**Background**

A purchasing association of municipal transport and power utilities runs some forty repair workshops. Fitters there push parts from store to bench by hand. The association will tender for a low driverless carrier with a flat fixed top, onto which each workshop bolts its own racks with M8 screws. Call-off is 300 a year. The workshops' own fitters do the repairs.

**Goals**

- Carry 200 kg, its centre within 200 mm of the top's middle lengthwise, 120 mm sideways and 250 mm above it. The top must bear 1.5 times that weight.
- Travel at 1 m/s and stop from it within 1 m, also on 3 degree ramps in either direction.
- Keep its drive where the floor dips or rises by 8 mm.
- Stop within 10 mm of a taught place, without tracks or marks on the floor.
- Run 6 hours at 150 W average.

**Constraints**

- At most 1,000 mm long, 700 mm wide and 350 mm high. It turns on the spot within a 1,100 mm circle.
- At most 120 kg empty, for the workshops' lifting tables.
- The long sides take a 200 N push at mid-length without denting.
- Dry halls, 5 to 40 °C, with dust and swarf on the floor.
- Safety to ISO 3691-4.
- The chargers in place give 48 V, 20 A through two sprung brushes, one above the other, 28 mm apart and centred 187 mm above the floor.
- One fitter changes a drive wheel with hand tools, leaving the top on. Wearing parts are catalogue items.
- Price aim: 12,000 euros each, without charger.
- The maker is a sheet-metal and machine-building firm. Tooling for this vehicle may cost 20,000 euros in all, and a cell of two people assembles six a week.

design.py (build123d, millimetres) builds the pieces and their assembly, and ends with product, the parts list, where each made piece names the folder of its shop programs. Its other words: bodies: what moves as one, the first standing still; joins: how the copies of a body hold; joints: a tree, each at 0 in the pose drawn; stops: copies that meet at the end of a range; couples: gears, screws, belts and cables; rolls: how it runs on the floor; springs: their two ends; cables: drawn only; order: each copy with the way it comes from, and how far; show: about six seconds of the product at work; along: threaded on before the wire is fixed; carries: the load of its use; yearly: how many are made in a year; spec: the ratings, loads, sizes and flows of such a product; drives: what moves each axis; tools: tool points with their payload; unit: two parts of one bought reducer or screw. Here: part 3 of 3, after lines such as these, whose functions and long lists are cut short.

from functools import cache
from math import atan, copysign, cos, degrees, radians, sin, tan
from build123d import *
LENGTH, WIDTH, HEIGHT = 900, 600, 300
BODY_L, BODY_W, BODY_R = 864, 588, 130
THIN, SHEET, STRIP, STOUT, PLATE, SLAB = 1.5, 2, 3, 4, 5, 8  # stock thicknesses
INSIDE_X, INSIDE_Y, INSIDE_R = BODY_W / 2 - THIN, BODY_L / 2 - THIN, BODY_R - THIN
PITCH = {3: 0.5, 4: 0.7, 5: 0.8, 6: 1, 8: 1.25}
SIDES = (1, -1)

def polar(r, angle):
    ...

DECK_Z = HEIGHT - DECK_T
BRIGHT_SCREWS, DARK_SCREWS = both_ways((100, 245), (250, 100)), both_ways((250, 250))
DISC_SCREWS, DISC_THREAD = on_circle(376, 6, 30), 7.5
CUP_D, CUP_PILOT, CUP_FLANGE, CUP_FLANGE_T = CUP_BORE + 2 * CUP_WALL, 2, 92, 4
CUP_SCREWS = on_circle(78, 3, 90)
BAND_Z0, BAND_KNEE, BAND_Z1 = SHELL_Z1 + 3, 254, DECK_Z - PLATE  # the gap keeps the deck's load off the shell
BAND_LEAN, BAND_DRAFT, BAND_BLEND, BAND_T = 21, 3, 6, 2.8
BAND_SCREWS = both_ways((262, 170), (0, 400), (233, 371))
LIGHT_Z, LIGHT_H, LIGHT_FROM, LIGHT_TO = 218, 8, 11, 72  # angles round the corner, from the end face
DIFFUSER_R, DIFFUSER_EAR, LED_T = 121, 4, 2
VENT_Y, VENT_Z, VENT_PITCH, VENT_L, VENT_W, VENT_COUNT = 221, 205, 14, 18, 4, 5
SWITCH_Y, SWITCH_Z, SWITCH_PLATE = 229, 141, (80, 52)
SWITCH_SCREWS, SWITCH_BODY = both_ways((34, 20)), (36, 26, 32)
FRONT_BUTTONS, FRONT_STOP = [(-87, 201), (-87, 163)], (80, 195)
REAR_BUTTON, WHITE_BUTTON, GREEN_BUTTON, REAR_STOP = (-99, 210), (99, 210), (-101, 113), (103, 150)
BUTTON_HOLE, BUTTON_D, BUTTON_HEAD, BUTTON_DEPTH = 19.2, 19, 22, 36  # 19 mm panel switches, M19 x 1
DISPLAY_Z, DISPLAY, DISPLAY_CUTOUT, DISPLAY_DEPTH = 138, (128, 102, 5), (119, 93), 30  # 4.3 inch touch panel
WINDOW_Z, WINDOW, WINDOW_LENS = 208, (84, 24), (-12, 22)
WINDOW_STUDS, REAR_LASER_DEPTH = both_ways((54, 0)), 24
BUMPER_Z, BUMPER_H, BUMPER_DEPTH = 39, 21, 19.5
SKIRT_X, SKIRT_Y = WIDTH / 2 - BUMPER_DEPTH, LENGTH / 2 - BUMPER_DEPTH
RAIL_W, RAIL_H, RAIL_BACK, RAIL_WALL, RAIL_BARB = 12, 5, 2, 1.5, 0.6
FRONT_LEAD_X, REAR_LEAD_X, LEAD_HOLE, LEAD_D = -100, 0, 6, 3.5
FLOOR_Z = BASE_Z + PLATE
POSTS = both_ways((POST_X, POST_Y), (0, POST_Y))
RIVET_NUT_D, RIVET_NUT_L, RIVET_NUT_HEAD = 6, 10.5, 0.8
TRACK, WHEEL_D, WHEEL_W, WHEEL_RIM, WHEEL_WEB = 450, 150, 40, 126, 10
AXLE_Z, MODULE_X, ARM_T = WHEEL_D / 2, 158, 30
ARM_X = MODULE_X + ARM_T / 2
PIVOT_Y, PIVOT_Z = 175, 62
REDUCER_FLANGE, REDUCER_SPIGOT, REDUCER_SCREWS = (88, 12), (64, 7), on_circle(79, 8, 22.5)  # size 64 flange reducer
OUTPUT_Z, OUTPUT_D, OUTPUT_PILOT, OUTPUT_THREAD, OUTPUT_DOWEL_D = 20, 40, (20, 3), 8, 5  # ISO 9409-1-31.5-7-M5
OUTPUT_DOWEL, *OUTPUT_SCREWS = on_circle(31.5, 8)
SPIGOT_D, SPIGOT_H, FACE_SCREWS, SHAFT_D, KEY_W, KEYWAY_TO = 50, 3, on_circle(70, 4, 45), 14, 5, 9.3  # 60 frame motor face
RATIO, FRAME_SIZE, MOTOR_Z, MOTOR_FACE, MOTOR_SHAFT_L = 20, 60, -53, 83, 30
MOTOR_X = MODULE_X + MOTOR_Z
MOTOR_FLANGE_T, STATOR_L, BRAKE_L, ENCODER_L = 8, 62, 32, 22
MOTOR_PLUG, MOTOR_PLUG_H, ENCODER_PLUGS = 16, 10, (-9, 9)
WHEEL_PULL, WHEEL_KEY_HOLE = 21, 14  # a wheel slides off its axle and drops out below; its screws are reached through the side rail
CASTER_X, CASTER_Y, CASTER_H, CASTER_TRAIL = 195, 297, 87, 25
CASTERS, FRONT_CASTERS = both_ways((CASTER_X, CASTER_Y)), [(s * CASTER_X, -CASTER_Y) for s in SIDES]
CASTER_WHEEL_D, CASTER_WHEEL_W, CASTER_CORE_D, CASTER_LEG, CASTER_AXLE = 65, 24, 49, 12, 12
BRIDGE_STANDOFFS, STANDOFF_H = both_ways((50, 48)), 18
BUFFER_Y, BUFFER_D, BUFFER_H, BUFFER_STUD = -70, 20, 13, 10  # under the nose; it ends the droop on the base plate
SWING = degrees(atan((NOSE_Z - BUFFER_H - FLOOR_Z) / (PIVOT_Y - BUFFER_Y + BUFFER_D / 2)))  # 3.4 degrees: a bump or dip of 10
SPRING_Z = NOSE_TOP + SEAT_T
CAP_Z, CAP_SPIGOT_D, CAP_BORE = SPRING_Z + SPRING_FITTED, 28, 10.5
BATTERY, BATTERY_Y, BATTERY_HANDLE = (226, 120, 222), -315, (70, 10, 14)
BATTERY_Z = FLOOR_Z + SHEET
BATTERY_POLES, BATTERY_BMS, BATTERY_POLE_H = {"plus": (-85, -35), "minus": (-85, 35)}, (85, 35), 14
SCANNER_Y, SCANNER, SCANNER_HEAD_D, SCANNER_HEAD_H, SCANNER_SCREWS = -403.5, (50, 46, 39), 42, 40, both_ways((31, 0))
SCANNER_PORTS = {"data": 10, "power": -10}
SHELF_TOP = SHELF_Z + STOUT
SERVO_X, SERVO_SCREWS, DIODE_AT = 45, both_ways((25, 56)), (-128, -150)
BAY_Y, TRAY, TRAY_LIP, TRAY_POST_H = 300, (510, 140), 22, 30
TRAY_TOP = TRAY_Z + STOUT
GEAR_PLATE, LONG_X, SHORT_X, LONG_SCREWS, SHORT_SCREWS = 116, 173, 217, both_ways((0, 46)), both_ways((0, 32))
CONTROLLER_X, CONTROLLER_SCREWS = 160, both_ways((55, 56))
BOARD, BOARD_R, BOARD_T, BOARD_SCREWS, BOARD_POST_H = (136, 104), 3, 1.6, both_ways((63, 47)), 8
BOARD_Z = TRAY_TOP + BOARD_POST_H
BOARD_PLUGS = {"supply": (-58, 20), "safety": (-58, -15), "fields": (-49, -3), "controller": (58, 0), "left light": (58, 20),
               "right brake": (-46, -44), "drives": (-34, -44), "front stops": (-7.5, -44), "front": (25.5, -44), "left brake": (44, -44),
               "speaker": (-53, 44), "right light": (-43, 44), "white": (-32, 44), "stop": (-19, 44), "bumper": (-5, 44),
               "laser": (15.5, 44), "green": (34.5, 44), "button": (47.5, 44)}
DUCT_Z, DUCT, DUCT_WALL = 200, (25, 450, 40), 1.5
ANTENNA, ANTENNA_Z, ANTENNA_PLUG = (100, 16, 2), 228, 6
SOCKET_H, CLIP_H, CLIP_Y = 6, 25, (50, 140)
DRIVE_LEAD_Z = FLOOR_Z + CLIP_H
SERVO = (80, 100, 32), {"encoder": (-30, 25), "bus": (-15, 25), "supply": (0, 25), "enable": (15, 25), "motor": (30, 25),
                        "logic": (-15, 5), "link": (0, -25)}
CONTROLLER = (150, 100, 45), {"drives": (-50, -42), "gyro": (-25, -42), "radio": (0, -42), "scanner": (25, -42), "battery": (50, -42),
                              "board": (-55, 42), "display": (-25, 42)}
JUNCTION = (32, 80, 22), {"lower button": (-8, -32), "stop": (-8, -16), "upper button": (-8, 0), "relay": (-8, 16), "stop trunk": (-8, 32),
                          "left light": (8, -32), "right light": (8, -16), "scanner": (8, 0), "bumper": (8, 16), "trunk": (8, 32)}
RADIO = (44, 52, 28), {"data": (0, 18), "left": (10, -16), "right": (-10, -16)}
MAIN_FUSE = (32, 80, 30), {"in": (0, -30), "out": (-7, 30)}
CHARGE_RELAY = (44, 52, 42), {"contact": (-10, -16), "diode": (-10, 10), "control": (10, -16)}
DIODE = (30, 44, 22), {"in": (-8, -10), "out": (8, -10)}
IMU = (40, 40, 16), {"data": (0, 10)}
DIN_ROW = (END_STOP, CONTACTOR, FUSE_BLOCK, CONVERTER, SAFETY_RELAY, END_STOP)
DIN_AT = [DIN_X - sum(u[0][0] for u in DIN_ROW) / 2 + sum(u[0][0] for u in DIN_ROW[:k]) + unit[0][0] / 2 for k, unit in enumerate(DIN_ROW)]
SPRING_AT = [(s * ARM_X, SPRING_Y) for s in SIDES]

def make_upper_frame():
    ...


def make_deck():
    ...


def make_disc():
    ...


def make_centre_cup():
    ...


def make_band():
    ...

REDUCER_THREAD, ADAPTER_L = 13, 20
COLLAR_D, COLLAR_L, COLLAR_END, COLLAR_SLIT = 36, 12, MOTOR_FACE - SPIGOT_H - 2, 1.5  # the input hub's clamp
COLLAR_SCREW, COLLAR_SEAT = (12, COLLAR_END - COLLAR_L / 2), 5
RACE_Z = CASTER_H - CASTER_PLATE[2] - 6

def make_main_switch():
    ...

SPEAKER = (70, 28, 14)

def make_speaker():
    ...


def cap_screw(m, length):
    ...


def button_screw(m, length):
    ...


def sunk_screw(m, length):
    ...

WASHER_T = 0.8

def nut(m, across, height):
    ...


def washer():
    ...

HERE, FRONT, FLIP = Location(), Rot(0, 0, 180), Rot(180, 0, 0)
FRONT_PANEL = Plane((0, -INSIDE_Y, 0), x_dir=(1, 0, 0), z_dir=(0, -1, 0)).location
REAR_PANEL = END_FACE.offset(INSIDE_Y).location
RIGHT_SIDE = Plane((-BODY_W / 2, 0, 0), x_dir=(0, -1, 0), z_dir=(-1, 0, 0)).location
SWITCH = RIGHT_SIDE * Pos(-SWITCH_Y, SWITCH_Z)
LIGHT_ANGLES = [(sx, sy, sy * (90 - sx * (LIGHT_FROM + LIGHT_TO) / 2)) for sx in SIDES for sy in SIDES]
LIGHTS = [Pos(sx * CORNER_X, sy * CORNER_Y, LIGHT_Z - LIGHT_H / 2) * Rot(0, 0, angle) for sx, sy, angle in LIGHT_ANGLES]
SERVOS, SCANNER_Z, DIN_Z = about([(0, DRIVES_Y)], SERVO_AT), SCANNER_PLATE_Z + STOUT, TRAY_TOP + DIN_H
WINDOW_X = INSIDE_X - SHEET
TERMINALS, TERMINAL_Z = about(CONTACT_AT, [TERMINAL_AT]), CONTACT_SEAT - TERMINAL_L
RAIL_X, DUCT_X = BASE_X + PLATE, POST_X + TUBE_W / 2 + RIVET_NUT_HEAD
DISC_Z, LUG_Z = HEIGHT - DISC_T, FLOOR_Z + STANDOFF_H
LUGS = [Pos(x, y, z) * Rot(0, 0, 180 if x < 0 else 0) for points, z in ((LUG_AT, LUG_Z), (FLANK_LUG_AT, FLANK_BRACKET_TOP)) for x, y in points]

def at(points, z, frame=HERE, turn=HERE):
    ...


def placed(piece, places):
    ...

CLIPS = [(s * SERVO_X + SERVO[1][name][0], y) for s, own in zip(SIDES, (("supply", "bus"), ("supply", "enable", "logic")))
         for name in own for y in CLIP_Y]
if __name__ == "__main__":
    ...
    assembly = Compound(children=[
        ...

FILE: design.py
        *placed(nut(3, 5.5, 4), at(SWITCH_SCREWS, -THIN, SWITCH, FLIP)),  # Switch plate nut
        SWITCH * Pos(0, 0, SHEET) * make_main_switch(),  # Main switch-1
        RIGHT_SIDE * Pos(-VENT_Y, VENT_Z, -THIN) * make_speaker(),  # Speaker-1

        Pos(0, 0, BAND_Z1) * make_upper_frame(),  # Upper frame-1
        HERE * make_band(),  # Band-1
        *placed(washer(), at(BAND_SCREWS, BAND_Z1 - BAND_T - WASHER_T)),  # Band washer
        *placed(button_screw(4, 8), at(BAND_SCREWS, BAND_Z1 - BAND_T - WASHER_T, turn=FLIP)),  # Band screw
        *placed(sunk_screw(6, 12), at(POSTS, DECK_Z)),  # Post screw

        Pos(0, 0, DECK_Z) * make_deck(),  # Deck-1
        Pos(0, 0, DISC_Z) * make_disc(),  # Disc-1
        Pos(0, 0, DISC_Z) * make_centre_cup(),  # Centre cup-1
        *placed(cap_screw(4, 10), at(CUP_SCREWS, DISC_Z - CUP_FLANGE_T, turn=FLIP)),  # Cup screw
        *placed(cap_screw(4, 14), at(DISC_SCREWS, DECK_Z, turn=FLIP)),  # Disc screw
        *placed(sunk_screw(5, 25), at(BRIGHT_SCREWS, HEIGHT)),  # Deck screw
        *placed(sunk_screw(5, 25), at(DARK_SCREWS, HEIGHT)),  # Corner deck screw
    ])


# ---------------------------------------------------------------- the harness

PX, NX, PY, NY, PZ, NZ = (1, 0, 0), (-1, 0, 0), (0, 1, 0), (0, -1, 0), (0, 0, 1), (0, 0, -1)
RED, BLACK, GREY, BLUE, ORANGE, GREEN = (f"{c} plastic" for c in ("#c0281e", "black", "grey", "#2456b0", "#e87818", "#2c9048"))
POLE_Z = BATTERY_Z + BATTERY[2] + BATTERY_POLE_H / 2 + 1


def port(x, y, z, way, body="frame"):
    return body, Vector(x, y, z), Vector(way)


def ports(unit, x, y, z):
    return {name: port(x + u, y + v, z + unit[0][2] + SOCKET_H, PZ) for name, (u, v) in unit[1].items()}


def lead(d, finish, start, end, *turns):
    """A cable from port to port. Each turn names the coordinates that change on the way to it; a last turn lines it up with the far port."""
    corners = [start[1]]
    for turn in turns:
        corners.append(Vector([turn.get(axis, old) for axis, old in zip("xyz", corners[-1])]))
    in_line = end[1] + end[2] * (corners[-1] - end[1]).dot(end[2])
    corners += [end[1]] if (in_line - corners[-1]).length < 0.01 else [in_line, end[1]]
    through = [[start[0], start[1], start[2]]]
    for k, (a, b, c) in enumerate(zip(corners, corners[1:], corners[2:])):
        into, out = (b - a).normalized(), (c - b).normalized()
        setback = 3.3 * d * tan(radians(into.get_angle(out) / 2))
        through += [[start[0] if k == 0 else end[0], b - into * setback, into], [end[0], b + out * setback, out]]
    through.append([end[0], end[1], -end[2]])
    return {"d": d, "finish": finish, "through": [[body, list(point), list(way)] for body, point, way in through]}


def behind(panel, x, z, depth=BUTTON_DEPTH):
    return port(*(panel * Pos(x, z, SHEET - depth)).position, PY if panel is FRONT_PANEL else NY)


def light_port(k):
    plug = LIGHTS[k] * Pos(DIFFUSER_R - LED_T - 5.5, 0, LIGHT_H / 2)
    return port(*plug.position, (*polar(-1, LIGHT_ANGLES[k][2]), 0))


def pole(name, way):
    x, y = BATTERY_BMS if name == "bms" else BATTERY_POLES[name]
    return port(x + 10 * way[0], BATTERY_Y + y + 10 * way[1], POLE_Z, way)


def motor_port(side, along, across=0):
    return port(SIDES[side] * (MOTOR_X + across), MOTOR_FACE + along, AXLE_Z + FRAME_SIZE / 2 + MOTOR_PLUG_H, PZ, f"{NAMES[side]} arm")


def along_floor(d, finish, start, end, *turns):
    """From the tray down to the base plate, forward through its clips, up, and down into a servo drive's socket."""
    return lead(d, finish, start, end, *turns, dict(x=end[1].X, y=185), dict(z=DRIVE_LEAD_Z), dict(y=-55), dict(z=102))


NAMES = ("left", "right")
left_drive, right_drive = (ports(SERVO, x, y, FLOOR_Z + PLATE) for x, y in SERVOS)
contactor, fuses, converter, safety = (ports(unit, x, BAY_Y, DIN_Z) for unit, x in zip(DIN_ROW[1:5], DIN_AT[1:5]))
controller, gyro = ports(CONTROLLER, CONTROLLER_X, BAY_Y, TRAY_TOP), ports(IMU, 0, 0, FLOOR_Z)
diode = ports(DIODE, *DIODE_AT, FLOOR_Z)
junction, radio = ports(JUNCTION, LONG_X, -CASTER_Y, SHELF_TOP), ports(RADIO, SHORT_X, -CASTER_Y, SHELF_TOP)
main_fuse, relay = ports(MAIN_FUSE, -LONG_X, -CASTER_Y, SHELF_TOP), ports(CHARGE_RELAY, -SHORT_X, -CASTER_Y, SHELF_TOP)
board = {name: port(x, BAY_Y + y, BOARD_Z + BOARD_T, PZ) for name, (x, y) in BOARD_PLUGS.items()}
scanner = {name: port(SCANNER[0] / 2 + SOCKET_H, SCANNER_Y + y, SCANNER_Z + SCANNER[2] - 8, PX) for name, y in SCANNER_PORTS.items()}
switch_in, switch_out = (port(-BODY_W / 2 + inward, SWITCH_Y + SWITCH_BODY[0] / 2, SWITCH_Z + up, PY) for inward, up in ((24, -7), (12, 7)))
plus_contact, minus_contact = (port(x - 20, -INSIDE_Y - TERMINAL_Z + 3, z, NX) for x, z in TERMINALS)
left_antenna, right_antenna = (port(s * (WINDOW_X - 4), -ANTENNA_PLUG, ANTENNA_Z, NY) for s in SIDES)
drive_tracks, speed_tracks = ([motor_port(k, STATOR_L + BRAKE_L + ENCODER_L / 2, across) for k in range(2)] for across in ENCODER_PLUGS)
POWER_X, SIGNAL_X = -DUCT_X - DUCT[0] / 2, DUCT_X + DUCT[0] / 2

# Rails
#   48 V, 10 A (28 A peak): battery, 40 A fuse, main breaker, contactor, two 15 A fuses, servo drives; 6 mm2, then 2 x 1.5 mm2.
#   48 V, 20 A charge: upper contact, charge relay, blocking diode, fuse block, main breaker, 40 A fuse, battery; 6 mm2.
#     The lower contact goes to battery minus. With the main breaker off, the contacts are cut off from the battery.
#   24 V, 5 A: converter behind a 5 A fuse ahead of the contactor, to the I/O board, which feeds everything below and makes 5 V and 3.3 V.
# Loads and inputs
#   Motors, 6 A (18 A peak): their servo drive, by the orange cable.
#   Encoders: 17 bits to their drive by one green cable, and a safe sine and cosine track to the safety relay by the other.
#   Servo drives: CAN from the controller; 24 V for logic and encoders from the board, through every stop;
#     quick stop, safe torque off and brake supply from the safety relay. The link carries all of these across.
#   Brakes, 24 V 0.3 A: their own plug on the board. They are fed through diodes from their drive's brake output or from the safety
#     relay's output FREE, and return through a second output of the safety relay, so that a short on either side can't hold them open.
#   Charge relay, coil 24 V 2 W: between the safety relay's output CHARGE_OK and a transistor of the board; either opens it.
#     Its mirror contact reports to both that it is open.
#   Scanner and radio: Ethernet to the controller. Display, inertial sensor and battery management: serial lines and CAN to it.
#   Radio, display and inertial sensor take their 24 V from the controller, in the same cable. Antennas: coaxial leads from the radio.
#   Buttons, lamps, four lights and speaker: the board; those in front through the junction box, wired one to one to its two trunks.
# Stops: the drives ramp down under power at 0.8 m/s2, which the tyres hold with the full load. The safety relay watches the ramp;
#   at standstill, or as soon as the ramp is missed, it takes the torque off and closes the brakes.
#   Emergency stop: both stop buttons in two pulsed loops, both bumpers in two more. The contactor opens too,
#     and the stop is latched until the white button resets it.
#   Protective stop: each laser's two switching outputs go to an input pair of their own on the safety relay.
#     The contactor stays in, and the robot drives on by itself 2 s after the field is clear. The outer fields only slow it.
# Fields: the safety relay alone chooses them, from both wheels' measured speed and direction, by two complementary pairs of outputs.
#   Both lasers are always on. A broken, shorted or stuck line makes a pair equal, and the lasers then stop the robot.
#   Forward or reverse, to 1 m/s (it trips at 1.1 and then stops in 0.92 m): 1.1 m ahead and 0.2 m behind.
#   Slow or turning, each wheel under 0.3 m/s (it stops in 0.10 m): 0.2 m at both ends.
#   Docking, in and out, asked for over CAN, at 20 mm/s (it trips at 25): the front field ends at the bumper over the charger's width.
#     With 30 ms to react, the robot stops 1.1 mm after the bumper switches, short of stop head and contacts.
# Brake release: the plain rear button's two contacts go to the safety relay only. It gives FREE if both close at standstill while the
#   white button is held, and takes it back when the button is let go, at a stop button, above 0.3 m/s, or on rolling into a pressed bumper.
# Charging: CHARGE_OK is on only at standstill, with the brakes closed and no stop button pressed. The controller closes the relay once
#   docked, and opens it if no current flows for 1 s. To leave, the battery management first cuts the current, then the relay opens;
#   the drives get no torque until the mirror contact says so. At 10% the robot shuts down, and keeps that rest for release and docking.
cables = [
    lead(5, RED, pole("plus", NX), main_fuse["in"], dict(x=-135), dict(x=-LONG_X, y=main_fuse["in"][1].Y)),
    lead(5, RED, main_fuse["out"], switch_in, dict(z=190), dict(x=POWER_X), dict(y=290), dict(x=-270, z=134)),
    lead(5, RED, switch_out, contactor["in"], dict(y=272), dict(x=-263, z=180), dict(z=232)),
    lead(5, BLACK, pole("minus", NX), fuses["minus"], dict(x=POWER_X), dict(z=207), dict(y=304), dict(z=259)),
    lead(5, RED, contactor["tap"], fuses["controls"], dict(z=233)),
    lead(5, RED, contactor["out"], fuses["drives"], dict(z=231)),
    lead(5, RED, plus_contact, relay["contact"], dict(x=-56), dict(z=236), dict(y=-385), dict(x=-227)),
    lead(5, BLACK, minus_contact, pole("minus", PX), dict(x=-64), dict(z=208), dict(x=-45, y=-384), dict(z=POLE_Z),
         dict(y=pole("minus", PX)[1].Y)),
    lead(5, RED, relay["diode"], diode["in"], dict(z=180), dict(x=-176, y=-235)),
    lead(5, RED, diode["out"], fuses["charge"], dict(z=198), dict(x=-176, y=-245), dict(x=POWER_X - 6), dict(y=238), dict(z=270),
         dict(x=-215, y=fuses["charge"][1].Y)),
    along_floor(6, BLACK, fuses["left"], left_drive["supply"], dict(z=250), dict(y=200)),
    along_floor(6, BLACK, fuses["right"], right_drive["supply"], dict(z=238), dict(y=185)),
    lead(5, BLACK, fuses["converter"], converter["in"], dict(z=261)),
    lead(5, BLACK, converter["out"], board["supply"], dict(z=261)),
    lead(6.5, GREY, board["safety"], safety["loops"], dict(z=253)),
    lead(6, GREY, board["fields"], safety["fields"], dict(z=253)),
    lead(4, GREY, safety["coil"], contactor["coil"], dict(z=268)),
    along_floor(5, GREY, safety["enable"], right_drive["enable"], dict(z=246)),
    along_floor(4, BLUE, controller["drives"], left_drive["bus"], dict(z=196)),
    along_floor(4, GREY, board["drives"], right_drive["logic"], dict(z=175)),
    lead(6, BLUE, left_drive["link"], right_drive["link"], dict(z=100)),
    *[lead(6, ORANGE, motor_port(k, STATOR_L / 2), drive["motor"], dict(z=155), dict(x=drive["motor"][1].X, y=-40))
      for k, drive in enumerate((left_drive, right_drive))],
    *[lead(3.5, GREY, motor_port(k, STATOR_L + BRAKE_L / 2), board[f"{name} brake"], dict(z=162)) for k, name in enumerate(NAMES)],
    *[lead(5, GREEN, track, drive["encoder"], dict(z=175), dict(x=drive["encoder"][1].X, y=-40))
      for track, drive in zip(drive_tracks, (left_drive, right_drive))],
    lead(4, GREEN, speed_tracks[0], safety["left speed"], dict(z=258), dict(x=-40)),
    lead(4, GREEN, speed_tracks[1], safety["right speed"], dict(z=190), dict(y=230), dict(z=258)),
    lead(5, BLUE, board["controller"], controller["board"], dict(z=200)),
    lead(4, BLUE, gyro["data"], controller["gyro"], dict(z=72), dict(y=160), dict(z=204), dict(x=135)),
    lead(4, BLUE, pole("bms", PX), controller["battery"], dict(x=SIGNAL_X), dict(z=194), dict(y=258)),
    lead(5, BLUE, scanner["data"], controller["scanner"], dict(x=124), dict(y=-345), dict(z=240), dict(x=SIGNAL_X + 6), dict(z=199), dict(y=258)),
    lead(5, BLUE, radio["data"], controller["radio"], dict(z=204), dict(x=SIGNAL_X - 6, y=-248), dict(y=258)),
    lead(3, BLACK, radio["left"], left_antenna, dict(z=ANTENNA_Z), dict(x=272, y=-290), dict(y=-130), dict(x=left_antenna[1].X, y=-80)),
    lead(3, BLACK, radio["right"], right_antenna, dict(z=252), dict(x=170, y=-250), dict(y=-185), dict(x=-272), dict(y=-130, z=ANTENNA_Z),
         dict(x=right_antenna[1].X, y=-80)),
    lead(7, GREY, junction["trunk"], board["front"], dict(z=213), dict(x=SIGNAL_X + 6, y=-256), dict(y=256)),
    lead(6, GREY, junction["stop trunk"], board["front stops"], dict(z=213), dict(x=SIGNAL_X - 6, y=-238), dict(y=244), dict(x=20)),
    lead(4, GREY, junction["lower button"], behind(FRONT_PANEL, *FRONT_BUTTONS[1]), dict(z=163), dict(y=-380)),
    lead(4, GREY, junction["stop"], behind(FRONT_PANEL, *FRONT_STOP), dict(z=195), dict(y=-380)),
    lead(4, GREY, junction["upper button"], behind(FRONT_PANEL, *FRONT_BUTTONS[0]), dict(z=201), dict(y=-380)),
    lead(4, GREY, junction["relay"], relay["control"], dict(z=208), dict(y=-380), dict(x=-207)),
    lead(3.5, GREY, junction["left light"], light_port(1), dict(z=170), dict(zip("xy", (LIGHTS[1] * Pos(70, 0)).position)),
         dict(z=LIGHT_Z)),
    lead(3.5, GREY, junction["right light"], light_port(3), dict(z=LIGHT_Z), dict(x=140, y=-380), dict(x=-200)),
    lead(4, GREY, scanner["power"], junction["scanner"], dict(x=130), dict(y=-326), dict(z=176), dict(x=150, y=-313)),
    lead(LEAD_D, GREY, port(-FRONT_LEAD_X, -SKIRT_Y - RAIL_H, BUMPER_Z, PY), junction["bumper"],
         dict(y=-410), dict(x=120, y=-390, z=56), dict(y=junction["bumper"][1].Y), dict(z=220)),
    lead(3.5, GREY, board["speaker"], port(-INSIDE_X + SPEAKER[2], VENT_Y + 24, VENT_Z, PX), dict(z=268), dict(x=-230),
         dict(x=-262, y=VENT_Y + 24)),
    lead(3.5, GREY, board["right light"], light_port(2), dict(z=LIGHT_Z), dict(y=380), dict(x=-170)),
    lead(4, GREY, board["white"], behind(REAR_PANEL, *WHITE_BUTTON), dict(z=210), dict(y=376)),
    lead(4, GREY, board["stop"], behind(REAR_PANEL, *REAR_STOP), dict(z=180), dict(y=378), dict(x=-REAR_STOP[0])),
    lead(LEAD_D, GREY, board["bumper"], port(REAR_LEAD_X, SKIRT_Y + RAIL_H, BUMPER_Z, NY), dict(z=170), dict(x=REAR_LEAD_X, y=385)),
    lead(4, GREY, board["laser"], behind(REAR_PANEL, -BOARD_PLUGS["laser"][0], WINDOW_Z, REAR_LASER_DEPTH + SHEET), dict(z=WINDOW_Z)),
    lead(4, GREY, board["green"], behind(REAR_PANEL, *GREEN_BUTTON), dict(z=158), dict(y=378), dict(x=-GREEN_BUTTON[0])),
    lead(4, GREY, board["button"], behind(REAR_PANEL, *REAR_BUTTON), dict(z=210), dict(y=376)),
    lead(3.5, GREY, board["left light"], light_port(0), dict(z=LIGHT_Z), dict(y=380), dict(x=170)),
    lead(4, BLUE, controller["display"], behind(REAR_PANEL, -45, 165, DISPLAY_DEPTH), dict(z=196), dict(y=386), dict(x=45)),
]


# ---------------------------------------------------------------- the product

def made(name, material, finish, **more):
    return name, {"folder": name.lower().replace(" ", "_"), "material": material, "finish": finish, **more}


def bought(name, what, finish=None, grams=None, **more):
    return name, {"bought": what, **({"finish": finish} if finish else {}), **({"grams": grams} if grams else {}), **more}


def thread(m, start, end, male=False, pitch=None):
    return {"male": male, "d": m, "pitch": pitch or PITCH[m], "from": list(start), "to": list(end)}


def standoff_threads(m, height):
    return [thread(m, (0, 0, 0), (0, 0, -m - 1), True), thread(m, (0, 0, height), (0, 0, height - 2 * m))]


def some(name, count, first=0):
    return [f"{name}-{first + k + 1}" for k in range(count)]


def of(side, *kinds):
    """The copies on one side, of kinds given by name or as (name, copies a side)."""
    pairs = [(kind, 1) if isinstance(kind, str) else kind for kind in kinds]
    return [copy for name, count in pairs for copy in some(name, count, side * count)]


def put(copies, way=PZ, travel=300, **more):
    return {"put": [copies] if isinstance(copies, str) else copies, "from": list(way), "travel": travel, **more}


def joined(how, first, others):
    return [[first, other, how] for other in others]


STEEL, SHEET_STEEL, ZINC_SHEET, ALLOY = "mild steel S235", "steel DC01", "galvanised steel DX51D", "aluminium 6061-T6"
YELLOW, DARK, DECK_BLACK, ZINC = "#f8d408 paint", "#1c1c1e paint", "#303136 paint", "zinc steel"
MOTOR = "servo motor 48 V 200 W 3000 rpm 0.64 N m, 60 flange, with 24 V brake and 17-bit safety encoder with a sine and cosine track"
REDUCER = "right-angle planetary reducer 20:1, size 64, flange output on taper rollers, 40 N m, 2.4 kN radial, 140 N m tilting, sealed"
WHEEL = "drive wheel 150 x 40, polyurethane on iron, 250 kg"
CASTER = "twin-wheel swivel castor 65 x 24, crowned treads, 25 trail, swing radius at most 63, 200 kg, 3 kN standing still, ball races"
FIELDS = "two self-testing PNP stop outputs (OSSD), four fields chosen by two complementary input pairs"
SCANNER_UNIT = f"laser scanner 24 V 4 W, 270 degrees, Ethernet, {FIELDS}"
DISPLAY_UNIT, STOP_UNIT = "touch display 4.3 inch, 24 V 4 W, backlit", "emergency stop switch 19 mm, latching, two breakers 24 V 3 A"
PUSH, START, RESET = (f"push button 19 mm stainless, {rating}"
                      for rating in ("two contacts 24 V 3 A", "green LED lamp 24 V 0.3 W", "white LED lamp 24 V 0.3 W"))
EDGE, DUCTING = "safety edge 21 x 19, EPDM, two opening contacts, 24 V", "slotted wiring duct 25 x 40 with lid, PVC"
BUSHING = [thread(BUTTON_D, (0, 0, 0), (0, 0, -16), True, 1)]

pieces = dict([
    *[made(name, STEEL, DARK) for name in ("Base plate", "Side rail", "Cross rail", "Post", "Post cap", "Caster bridge", "Caster web",
                                           "Flank bracket", "Front skirt", "Rear skirt", "Upper frame")],
    *[made(name, SHEET_STEEL, YELLOW) for name in ("Front shell", "Front lip", "Rear shell", "Recess floor", "Recess hood", "Shell lug")],
    *[made(name, STEEL, YELLOW) for name in ("Charge frame", "Screen frame", "Flank rail", "Flank rib")],
    *[made(name, ZINC_SHEET, ZINC) for name in ("Wheel guard", "Battery tray")],
    *[made(name, "aluminium 5052-H32", "aluminium") for name in ("Electronics tray", "Gear plate")],
    *[made(name, "aluminium 5052-H32", DARK) for name in ("Charge panel", "Screen panel", "Switch plate")],
    *[made(name, "structural steel S355", ZINC) for name in ("Swing arm", "Pivot bracket")],
    *[made(name, "aluminium 6063-T6", "aluminium") for name in ("Front bumper rail", "Rear bumper rail")],
    made("Deck", ALLOY, DECK_BLACK), made("Disc", ALLOY, "#fdee20 paint"), made("Centre cup", ALLOY, "#fdee20 paint"),
    made("Heat plate", ALLOY, "aluminium"), made("Scanner plate", ALLOY, "aluminium"),
    made("Band", "ABS", "#161618 plastic"), made("Side cover", SHEET_STEEL, DARK), made("Diffuser", "acrylic", "#fff4e0 plastic"),
    made("Charging contact", "brass C360", "brass"), made("Insulator", "phenolic laminate", "#1c1c1e plastic"),
    made("Stub axle", "steel C45", "blackened steel"), made("Pivot pin", "steel C45", "steel"),
    made("IO board", "FR4", "green plastic"), made("Side window", "ABS", "#161618 plastic"),
    made("Battery strap", STEEL, ZINC), made("Wheel spring", "spring steel", "blackened steel"),
    *[made(name, "free-cutting steel 11SMnPb30", ZINC) for name in ("Spring seat", "Spring cap")],

    bought("Motor stator", MOTOR, DARK, 750), bought("Motor rotor", MOTOR, "steel", 280),
    bought("Motor brake", MOTOR, "dark grey paint", 330), bought("Motor encoder", MOTOR, BLACK, 90),
    bought("Reducer case", REDUCER, "aluminium", 1430,
           threads=[thread(5, (x, y, 0), (x, y, -REDUCER_FLANGE[1])) for x, y in REDUCER_SCREWS]
           + [thread(4, (MOTOR_FACE, y, MOTOR_Z + z), (MOTOR_FACE - REDUCER_THREAD, y, MOTOR_Z + z)) for y, z in FACE_SCREWS]),
    bought("Reducer output", REDUCER, "steel", 500,
           threads=[thread(5, (x, y, OUTPUT_Z), (x, y, OUTPUT_Z - OUTPUT_THREAD)) for x, y in OUTPUT_SCREWS]),
    bought("Reducer input", REDUCER, "steel", 170, threads=[thread(4, (-COLLAR_SLIT / 2, *COLLAR_SCREW), (-12, *COLLAR_SCREW))]),
    bought("Drive wheel", WHEEL, "blackened steel", 1150, material="cast iron"),
    bought("Drive tread", WHEEL, "#23446e rubber", 250, material="TPU"),
    bought("Buffer", "rubber buffer 20 x 13 with M6 stud", "black rubber", 10, material="rubber NR",
           threads=[thread(6, (0, 0, 0), (0, 0, BUFFER_STUD), True)]),
    bought("Bump stop", "rubber ring buffer 24 x 10.5 x 25", "black rubber", 11, material="rubber NR"),
    bought("Pivot bush", "flanged plain bush 16 x 18 x 12, flange 24 x 1, steel-backed bronze with PTFE lining", "bronze", 6.5),
    bought("Caster plate", CASTER, ZINC, 450), bought("Caster fork", CASTER, ZINC, 450),
    bought("Caster wheel", CASTER, "aluminium", 115), bought("Caster tread", CASTER, "#23446e rubber", 40, material="TPU"),
    bought("Front bumper", f"{EDGE}, 850 long", "#2c2a28 rubber", 280, material="rubber EPDM"),
    bought("Rear bumper", f"{EDGE}, 970 long", "#2c2a28 rubber", 320, material="rubber EPDM"),
    bought("Grommet", "rubber grommet for a 6 mm hole", "black rubber", 0.2, material="rubber EPDM"),
    bought("Battery", "lithium iron phosphate battery 48 V 24 Ah with BMS, protection, thermistor, plugs and handles", "#2456b0 paint", 11000),
    bought("Main fuse", "fuse holder with 40 A 80 V fuse", BLACK, 90),
    bought("Charge relay", "DC power relay, breaks 80 V 40 A, with mirror contact, coil 24 V 2 W", BLACK, 110),
    bought("Charge diode", "ideal-diode module 80 V 50 A, 1 W loss, insulated base", BLACK, 60),
    bought("Main switch", "rocker circuit breaker switch 80 V 30 A, snap-in", GREY, 45, material="PA6"),
    bought("Contactor", "DC contactor 48 V 40 A with mirror contact, coil 24 V 4 W", GREY, 350, material="PA6"),
    bought("Fuse block", "fuse block 80 V, 2 x 15 A and 5 A, with 40 A plus and minus bars", "#e8dcc0 plastic", 140, material="PA6"),
    bought("Converter", "DC-DC converter 48 V to 24 V 120 W", "aluminium", 510),
    bought("Safety relay", "configurable safety controller 24 V, 45 wide: speed and direction monitor for two sine and cosine encoders, "
                           "16 inputs, 2 test pulses, 12 self-testing outputs 2 A, 2 signal outputs, CAN", "#f0c010 plastic", 240, material="PA6"),
    bought("End stop", "end stop for 35 mm rail", GREY, 10, material="PA6"),
    bought("DIN rail", "top-hat rail EN 60715 35 x 7.5", ZINC, 60),
    bought("Servo drive", "servo drive 48 V 10 A, 30 A peak, with inrush limiter, 24 V logic supply, CAN, quick stop, safe torque off "
                          "and brake output", DARK, 350),
    bought("Controller", "navigation controller 24 V 20 W, fanless, Ethernet and CAN", "aluminium", 950),
    bought("Inertial sensor", "inertial sensor 24 V 0.5 W, CAN", "#e87818 paint", 45),
    bought("Junction box", "terminal box 24 V 6 A, 8 ports wired one to one to two trunks", BLACK, 130),
    bought("Radio", "Wi-Fi client 2.4 and 5 GHz, 24 V 3 W, two antenna sockets", "aluminium", 130),
    bought("Antenna", "flat dipole antenna 2.4 and 5 GHz, self-adhesive", BLACK, 8),
    bought("Scanner", SCANNER_UNIT, "dark grey paint", 100), bought("Scanner head", SCANNER_UNIT, "#180c0c plastic", 40),
    bought("Rear laser", f"solid-state laser obstacle sensor 24 V 2 W, warning output, {FIELDS}", "#101014 plastic", 80),
    bought("Display", DISPLAY_UNIT, "#c8c8c4 plastic", 280), bought("Display face", DISPLAY_UNIT, "#8c909c plastic", 3),
    bought("Display screen", DISPLAY_UNIT, "white plastic", 20), bought("Display lamp", DISPLAY_UNIT, "#fff4c0 plastic", 0.1),
    bought("Display clamp", "panel mounting clip M4", ZINC, 4, threads=[thread(4, (0, 0, 0), (0, 0, 4))]),
    bought("Button", PUSH, "stainless steel", 20, threads=BUSHING), bought("Button cap", PUSH, "stainless steel", 4),
    bought("Start button", START, "stainless steel", 20, threads=BUSHING), bought("Start lamp", START, "#30f080 plastic", 1),
    bought("Start cap", START, "stainless steel", 2),
    bought("Reset button", RESET, "stainless steel", 20, threads=BUSHING), bought("Reset lamp", RESET, "white plastic", 2),
    bought("Stop button", STOP_UNIT, "chrome", 30, threads=BUSHING), bought("Stop head", STOP_UNIT, "#8c1620 paint", 10),
    bought("Panel nut", "panel nut M19 x 1", "stainless steel", 3, threads=[thread(BUTTON_D, (0, 0, 0), (0, 0, 3), pitch=1)]),
    bought("LED strip", "flexible LED strip 24 V 1.2 W in a silicone sleeve, with plug", "white plastic", 4),
    bought("Speaker", "speaker module 24 V 3 W with tone generator, self-adhesive", BLACK, 30),
    bought("Ring lug", "ring terminal M5 for 6 mm2", "copper", 3),
    bought("Terminal screw", "socket screw M5 x 10 with captive conical spring washer DIN 6908", ZINC, 4,
           threads=[thread(5, (0, 0, 0), (0, 0, -10), True)]),
    bought("Duct", DUCTING, GREY, 75, material="PVC"), bought("Duct lid", DUCTING, GREY, 40, material="PVC"),
    bought("Standoff", "hexagon standoff M5 x 18, male and female", ZINC, 8, threads=standoff_threads(5, STANDOFF_H)),
    bought("Tray post", "hexagon standoff M5 x 30, male and female", ZINC, 13, threads=standoff_threads(5, TRAY_POST_H)),
    bought("Rivet nut", "blind rivet nut M4, knurled, for a 6 mm hole", ZINC, 1.5, threads=[thread(4, (0, 0, -4), (0, 0, -RIVET_NUT_L))]),
    bought("Cable clip", "cable clip on a 25 mm standoff, self-adhesive", "white plastic", 1, material="PA6"),
    bought("Battery pad", "foam strip 100 x 12 x 3, EPDM, self-adhesive", "black rubber", 0.5, material="foam"),
    bought("Board post", "hexagon standoff M3 x 8, male and female", "brass", 2, threads=standoff_threads(3, BOARD_POST_H)),

    *[bought(name, size) for size, names in {
        "ISO4762 M8x25": ["Caster screw"], "ISO4762 M6x20": ["Wheel screw"], "ISO4762 M5x40": ["Reducer screw"],
        "ISO4762 M5x16": ["Axle screw"], "ISO4762 M5x10": ["Strap screw", "Lug screw"],
        "ISO4762 M4x16": ["Motor screw", "Collar screw", "Clamp screw", "Contact screw"], "ISO4762 M4x14": ["Disc screw"],
        "ISO4762 M4x10": ["Cup screw"], "ISO7380 M6x16": ["Bracket screw"],
        "ISO7380 M5x10": ["Heat plate screw", "Tray screw"], "ISO7380 M5x8": ["Battery tray screw"],
        "ISO7380 M4x8": ["Servo drive screw", "Unit screw", "Scanner screw", "Band screw"], "ISO7380 M4x12": ["Duct screw"],
        "ISO7380 M4x6": ["Guard screw", "DIN rail screw"], "ISO7380 M3x6": ["Board screw"], "ISO7380 M3x5": ["Bumper screw"],
        "ISO10642 M6x12": ["Post screw"], "ISO10642 M4x10": ["Scanner plate screw"],
        "ISO4026 M5x12": ["Pin set screw"], "ISO4026 M4x5": ["Levelling screw"], "ROD M10x200": ["Spring rod"],
        "ISO4032 M10": ["Rod nut"], "ISO4035 M10": ["Rod lock nut"],
        "ISO7040 M8": ["Caster nut"], "ISO4032 M4": ["Stud nut"], "ISO2338 6x12": ["Dowel"],
        "ISO2338 5x12": ["Axle dowel"], "DIN6799 12": ["Pin clip"], "ISO7089 M4": ["Band washer"],
        "ISO10511 M3": ["Switch plate nut"]}.items() for name in names],
    bought("Deck screw", "ISO10642 M5x25", "stainless steel"), bought("Corner deck screw", "ISO10642 M5x25", "blackened steel"),
    bought("Panel screw", "ISO7380 M4x6", "stainless steel"), bought("Cover screw", "ISO7380 M4x6", "blackened steel"),
    bought("Lip screw", "ISO7380 M3x5", "brass"), bought("Switch plate screw", "ISO7380 M3x8", "blackened steel"),
    bought("Stud", "STUD M4x16", DARK),
])

CORNERS = [f"{'rear' if y > 0 else 'front'} {'left' if x > 0 else 'right'}" for x, y in CASTERS]
CASTER_UNIT, CASTER_SCREWS, CASTER_NUTS = ("Caster plate", "Caster fork", ("Caster wheel", 2), ("Caster tread", 2)), ("Caster screw", 4), ("Caster nut", 4)
bodies, joints, module_steps, wheel_steps = {"frame": ["Base plate-1"]}, [], [], []
for k, (name, s) in enumerate(zip(NAMES, SIDES)):
    bodies[f"{name} arm"] = of(k, "Swing arm", ("Pivot bush", 2), "Spring seat", "Buffer", "Reducer case", ("Reducer screw", 8),
                               "Motor stator", "Motor brake", "Motor encoder", ("Motor screw", 4))
    bodies[f"{name} wheel"] = of(k, "Stub axle", "Axle dowel", ("Axle screw", 7), "Reducer output", "Drive wheel", "Drive tread", ("Wheel screw", 6))
    bodies[f"{name} rotor"] = of(k, "Motor rotor", "Reducer input", "Collar screw")
    joints += [
        {"name": f"{name} swing", "type": "hinge", "on": "frame", "moves": f"{name} arm", "at": [s * ARM_X, PIVOT_Y, PIVOT_Z], "axis": NX,
         "range": [-SWING, SWING]},  # it swings only where the floor is uneven
        {"name": f"{name} wheel", "type": "hinge", "on": f"{name} arm", "moves": f"{name} wheel", "at": [s * TRACK / 2, 0, AXLE_Z], "axis": PX},
        {"name": f"{name} rotor", "type": "hinge", "on": f"{name} arm", "moves": f"{name} rotor", "at": [s * MOTOR_X, MOTOR_FACE, AXLE_Z],
         "axis": [0, s, 0]}]
    out, inward = (s, 0, 0), (-s, 0, 0)
    bushes = of(k, ("Pivot bush", 2))
    module_steps += [
        {"group": f"{name} axle", "steps": [put(of(k, "Stub axle")), put(of(k, "Axle dowel"), inward, 20)]},
        {"group": f"{name} module", "steps": [
            put(of(k, "Swing arm")), put(bushes[0], inward, 30), put(bushes[1], out, 30), put(of(k, "Buffer"), NZ, 30),
            put(of(k, "Spring seat"), PZ, 30),
            put(of(k, "Reducer case", "Reducer output", "Reducer input"), inward, 50), put(of(k, ("Reducer screw", 8)), out, 60),
            put(f"@{name} axle", out, 50), put(of(k, ("Axle screw", 7)), out, 60),
            put(of(k, "Motor stator", "Motor rotor", "Motor brake", "Motor encoder"), PY, 40), put(of(k, ("Motor screw", 4)), PY, 130),
            put(of(k, "Collar screw"), (0, 0, s), 50),
            put(of(k, "Pivot bracket"), NZ, 80), put(of(k, "Pivot pin"), out, 110), put(of(k, ("Pin clip", 2)), PZ, 30),
            put(of(k, "Pin set screw"), PZ, 30)]},
        put(f"@{name} module"),
        {"group": f"{name} cap", "steps": [put(of(k, "Spring cap")), put(of(k, "Bump stop"), NZ, 30)]}]
    wheel_steps += [{"put": of(k, "Drive wheel", "Drive tread"), "path": [[s * WHEEL_PULL, 0, 0], [0, 0, -WHEEL_D]]},
                    put(of(k, ("Wheel screw", 6)), out, 80)]
for k, (name, (x, y)) in enumerate(zip(CORNERS, CASTERS)):
    bodies[f"{name} fork"], bodies[f"{name} caster"] = of(k, "Caster fork"), of(k, ("Caster wheel", 2), ("Caster tread", 2))
    joints += [{"name": f"{name} swivel", "type": "hinge", "on": "frame", "moves": f"{name} fork", "at": [x, y, RACE_Z], "axis": PZ},
               {"name": f"{name} caster", "type": "hinge", "on": f"{name} fork", "moves": f"{name} caster",
                "at": [x, y + CASTER_TRAIL, CASTER_WHEEL_D / 2], "axis": PX}]

joins = [
    # The frame is MIG welded in a fixture; the shell is TIG welded and its seams are ground flush.
    *joined("weld", "Base plate-1", [*some("Side rail", 2), *some("Cross rail", 2), *some("Caster bridge", 4), *some("Caster web", 4),
                                     "Front skirt-1", "Rear skirt-1"]),
    *[join for k, (_, y) in enumerate(CASTERS) for join in joined("weld", f"Cross rail-{1 if y > 0 else 2}", of(k, "Caster bridge", "Caster web"))],
    *[[*of(k, *pair), "weld"] for k in range(4) for pair in (("Caster web", "Caster bridge"), ("Flank bracket", "Post"))],
    *[[rail, cross, "weld"] for rail in some("Side rail", 2) for cross in some("Cross rail", 2)],
    *[[f"Post-{k + 1}", other, "weld"] for k, (_, y) in enumerate(POSTS) for other in (f"Post cap-{k + 1}", f"Cross rail-{1 if y > 0 else 2}")],
    *joined("weld", "Front shell-1", ["Rear shell-1", "Front lip-1", "Recess hood-1", "Charge frame-1", "Shell lug-2", "Shell lug-4"]),
    *joined("weld", "Rear shell-1", ["Screen frame-1", "Shell lug-1", "Shell lug-3"]),
    # The flank rails are stitch welded along both edges.
    *[join for k in range(2) for join in joined("weld", f"Flank rail-{k + 1}", ["Front shell-1", "Rear shell-1", *some("Shell lug", 2, 4 + 2 * k)])],
    *[join for k in range(2) for join in joined("weld", f"Flank rib-{k + 1}", ["Rear shell-1", f"Flank rail-{k + 1}"])],
    *joined("weld", "Recess floor-1", ["Front lip-1", "Recess hood-1"]),
    *[[f"Diffuser-{k + 1}", other, "glue"] for k, (_, sy, _) in enumerate(LIGHT_ANGLES)
      for other in (f"LED strip-{k + 1}", "Rear shell-1" if sy > 0 else "Front shell-1")],
    # The windows are bonded in with elastic polyurethane.
    *[join for k in range(2) for join in joined("glue", f"Side window-{k + 1}", ["Front shell-1", "Rear shell-1", f"Antenna-{k + 1}"])],
    ["Speaker-1", "Rear shell-1", "glue"], ["Main switch-1", "Switch plate-1", "snap"],
    ["Front bumper-1", "Front bumper rail-1", "snap"], ["Rear bumper-1", "Rear bumper rail-1", "snap"],
    ["Grommet-1", "Front bumper rail-1", "snap"], ["Grommet-2", "Rear bumper rail-1", "snap"],
    *joined("snap", "DIN rail-1", ["Contactor-1", "Fuse block-1", "Converter-1", "Safety relay-1", *some("End stop", 2)]),
    *joined("glue", "Battery tray-1", some("Battery pad", 2)), *joined("glue", "Battery strap-1", some("Battery pad", 4, 2)),
    *joined("glue", "Base plate-1", some("Cable clip", len(CLIPS))),
    *[[f"Rivet nut-{k + 1}", f"Post-{k + 1}", "crimp"] for k in range(4)],  # set with a pulling tool
    *joined("press", "Base plate-1", some("Dowel", 4)),
    # The studs are clinched in before the panels are coated, and their flush heads aren't drawn
    *joined("press", "Charge panel-1", some("Stud", 2)), *joined("press", "Screen panel-1", some("Stud", 2, 2)),
    *[join for k in range(2) for join in joined("press", f"Swing arm-{k + 1}", of(k, ("Pivot bush", 2), "Spring seat"))
      + joined("glue", f"Spring cap-{k + 1}", of(k, "Bump stop"))
      + joined("press", f"Stub axle-{k + 1}", of(k, "Axle dowel"))
      + [[f"Reducer input-{k + 1}", f"Motor rotor-{k + 1}", "clamp"]]],
]

# The screws of drive modules and brackets, the set screws and the deck's go in with medium thread locker.
# Frame and shell are coated after welding. The harness is laid before the shell goes on, and the shell's leads are plugged in from above.
# The nuts on each cap are run down until the spring has its fitted length, and locked.
# Wheels, side covers, scanner and battery go in the way they are changed in service.
order = [
    put("Base plate-1"), put(some("Cross rail", 2)), put("Side rail-1", PX, 30), put("Side rail-2", NX, 30),
    put(some("Caster bridge", 4)), put(some("Caster web", 4)), put(some("Post", 6)), put(some("Post cap", 6), PZ, 30),
    put(some("Flank bracket", 2), PX, 60), put(some("Flank bracket", 2, 2), NX, 60),
    put("Front skirt-1", NY, 160), put("Rear skirt-1", PY, 220),
    *[step for k in range(len(CASTERS))
      for step in (put(of(k, *CASTER_UNIT), NZ, 100), put(of(k, CASTER_SCREWS), NZ, 120), put(of(k, CASTER_NUTS)))],
    put(some("Dowel", 4)), put(some("Spring rod", 2)), put(some("Rod lock nut", 2), NZ, 20), put(some("Rod nut", 2)),
    *module_steps, put(some("Bracket screw", 8), NZ, 40), put(some("Wheel guard", 2)), put(some("Guard screw", 8)), *wheel_steps,

    put(some("Wheel spring", 2)), *[put(f"@{name} cap") for name in NAMES], put(some("Rod nut", 2, 2)), put(some("Rod lock nut", 2, 2)),
    put("Heat plate-1"), put(some("Heat plate screw", 4)), put(some("Servo drive", 2)), put(some("Servo drive screw", 8)),
    put(some("Cable clip", len(CLIPS))), put(some("Standoff", 12) + some("Tray post", 4)),
    put(["Electronics tray-1", *some("Gear plate", 2)]), put(some("Tray screw", 12)),
    put("DIN rail-1"), put(some("DIN rail screw", 2)),
    *[put(unit) for unit in ("Contactor-1", "Fuse block-1", "Converter-1", "Safety relay-1", some("End stop", 2))],
    put(some("Board post", 4)), put("IO board-1"), put(some("Board screw", 4)),
    put(["Controller-1", "Inertial sensor-1", "Junction box-1", "Main fuse-1", "Charge relay-1", "Charge diode-1", "Radio-1"]),
    put(some("Unit screw", 16)),
    put(some("Rivet nut", 2), PX, 30), put(some("Rivet nut", 2, 2), NX, 30),
    put("Duct-1", PX, 80), put("Duct-2", NX, 80), put(some("Duct screw", 2), PX, 80), put(some("Duct screw", 2, 2), NX, 80),
    put("Duct lid-1", PX, 60), put("Duct lid-2", NX, 60),
    put("Front bumper rail-1", NY, 170), put(some("Bumper screw", 4), NY, 30), put("Rear bumper rail-1", PY, 230),
    put(some("Bumper screw", 4, 6), PY, 30), put(["Bumper screw-6", "Bumper screw-11"], PX, 30), put(["Bumper screw-5", "Bumper screw-12"], NX, 30),
    put("Grommet-1", PY, 15), put("Grommet-2", NY, 15), put("Front bumper-1", NY, 180), put("Rear bumper-1", PY, 240),
    put("Battery tray-1"), put(some("Battery tray screw", 4)), put("Battery pad-1", NY, 20), put("Battery pad-2", PY, 20),
    {"group": "charge panel", "steps": [
        put("Charge panel-1"), put(some("Stud", 2), NY, 30), put("Insulator-1", PY, 30), put(some("Stud nut", 2), PY, 30),
        put(some("Charging contact", 2), NY, 30), put(some("Contact screw", 4), PY, 30),
        put(some("Ring lug", 2), PY, 30), put(some("Terminal screw", 2), PY, 30),
        *[put([f"Button-{k}", f"Button cap-{k}"], NY, 50) for k in (1, 2)], put(["Stop button-1", "Stop head-1"], NY, 50),
        put(some("Panel nut", 3), PY, 50)]},
    {"group": "screen panel", "steps": [
        put("Screen panel-1"), put(some("Stud", 2, 2), PY, 30), put("Rear laser-1", NY, 30), put(some("Stud nut", 2, 2), NY, 30),
        put(["Display-1", "Display face-1", "Display screen-1", "Display lamp-1"], PY, 40),
        put("Display clamp-1", NX, 10), put("Display clamp-2", PX, 10), put(some("Clamp screw", 2), NY, 40),
        *[put(pair, PY, 50) for pair in (["Button-3", "Button cap-3"], ["Start button-1", "Start lamp-1", "Start cap-1"],
                                         ["Reset button-1", "Reset lamp-1"], ["Stop button-2", "Stop head-2"])],
        put(some("Panel nut", 4, 3), NY, 50)]},
    {"group": "shell", "steps": [
        put("Front shell-1"), put("Front lip-1", NZ, 30), put("Recess floor-1", PY, 450), put("Recess hood-1", PY, 450),
        put("Charge frame-1", PY, 450), put("Rear shell-1", PY, 30), put("Screen frame-1"), put(some("Shell lug", 4)),
        put("Flank rail-1", NX, 30), put("Flank rail-2", PX, 30), put(some("Flank rib", 2), PZ, 80), put(some("Shell lug", 4, 4), NZ, 90),
        *[put(f"{kind}-{k + 1}", (*polar(-1, angle), 0), 30) for kind in ("Diffuser", "LED strip") for k, (_, _, angle) in enumerate(LIGHT_ANGLES)],
        put("Side window-1", NX, 30), put("Side window-2", PX, 30), put("Antenna-1", NX, 30), put("Antenna-2", PX, 30),
        put("Speaker-1", PX, 30), put("Switch plate-1", NX, 20), put(some("Switch plate screw", 4), NX, 20),
        put(some("Switch plate nut", 4), PX, 20), put("Main switch-1", NX, 40),
        put("@charge panel", NY, 50), put(some("Panel screw", 4), NY, 20), put("@screen panel", PY, 50), put(some("Panel screw", 4, 4), PY, 20)]},
    put("@shell"), put(some("Lug screw", len(LUGS))), put(some("Lip screw", 4), NY, 30),
    put("Side cover-1", PX, 30), put("Side cover-2", NX, 30), put(some("Cover screw", 4), PX, 30), put(some("Cover screw", 4, 4), NX, 30),
    {"group": "scanner", "steps": [put("Scanner plate-1"), put(some("Levelling screw", 3), NZ, 20), put(["Scanner-1", "Scanner head-1"]),
                                   put(some("Scanner screw", 2))]},
    put("@scanner", NZ, 100), put(some("Scanner plate screw", 2), NZ, 30),
    {"group": "upper frame", "steps": [put("Upper frame-1"), put("Band-1", NZ, 50), put(some("Band washer", 10), NZ, 50),
                                       put(some("Band screw", 10), NZ, 50)]},
    put("@upper frame", PZ, 60), put(some("Post screw", 6), PZ, 30), put("Battery-1"),
    {"group": "strap", "steps": [put("Battery strap-1"), put(some("Battery pad", 4, 2), NZ, 240)]}, put("@strap"), put(some("Strap screw", 2)),
    {"group": "deck", "steps": [put("Disc-1"), put("Centre cup-1", NZ, 20), put(some("Cup screw", 3), NZ, 30), put("Deck-1", NZ, 40),
                                put(some("Disc screw", 6), NZ, 30)]},
    put("@deck", PZ, 40), put(some("Deck screw", 8) + some("Corner deck screw", 4), PZ, 40),
]

product = {
    "name": "Backpack-style load-carrying AGV",
    "yearly": 300,
    "pieces": pieces,
    "bodies": bodies,
    "joins": joins,
    "joints": joints,
    "stops": [stop for k, name in enumerate(NAMES) for stop in (
        {"joint": f"{name} swing", "at": SWING, "between": of(k, "Spring seat", "Bump stop")},
        {"joint": f"{name} swing", "at": -SWING, "between": [*of(k, "Buffer"), "Base plate-1"]})],
    "springs": [{"copy": f"Wheel spring-{k + 1}", "from": [f"{name} arm", [*SPRING_AT[k], SPRING_Z]], "to": ["frame", [*SPRING_AT[k], CAP_Z]]}
                for k, name in enumerate(NAMES)],
    "couples": [{"follows": f"{name} rotor", "drive": f"{name} wheel", "ratio": RATIO, "between": of(k, "Reducer input", "Reducer output"),
                 "unit": True} for k, name in enumerate(NAMES)],
    # 0.64 N m rated and 1.9 peak at 3000 rpm, through 20:1 at 90%.
    "drives": [{"joint": f"{name} wheel", "by": of(k, "Motor stator", "Motor rotor"), "rated": 11.5, "peak": 34, "speed": 900, "brake": True}
               for k, name in enumerate(NAMES)],
    "rolls": {"along": NY, "wheels": [[f"{name} wheel", *of(k, "Drive tread")] for k, name in enumerate(NAMES)]
              + [[f"{name} caster", *of(k, ("Caster tread", 2))] for k, name in enumerate(CORNERS)]},
    "tools": [{"on": "Deck-1", "at": [0, 0, HEIGHT], "payload_kg": 200}],
    "carries": [{"on": ["Deck-1"], "newtons": 1962}],
    "cables": cables,
    "order": order,
    "show": [{"light": True, "seconds": 0.5}, {"move": {"roll": 900}, "seconds": 2.4},
             {"move": {f"{name} swivel": 180 for name in CORNERS}, "seconds": 0.7}, {"move": {"roll": 0}, "seconds": 2.4}],
    "spec": {"size": [WIDTH, LENGTH, HEIGHT], "grams": 100000, "volts": 48, "watts": 150, "run_hours": 6,
             "loads": [{"on": "Deck-1", "newtons": 2943, "way": NZ}, {"on": "Flank rail-1", "newtons": 200, "way": NX}]},
}
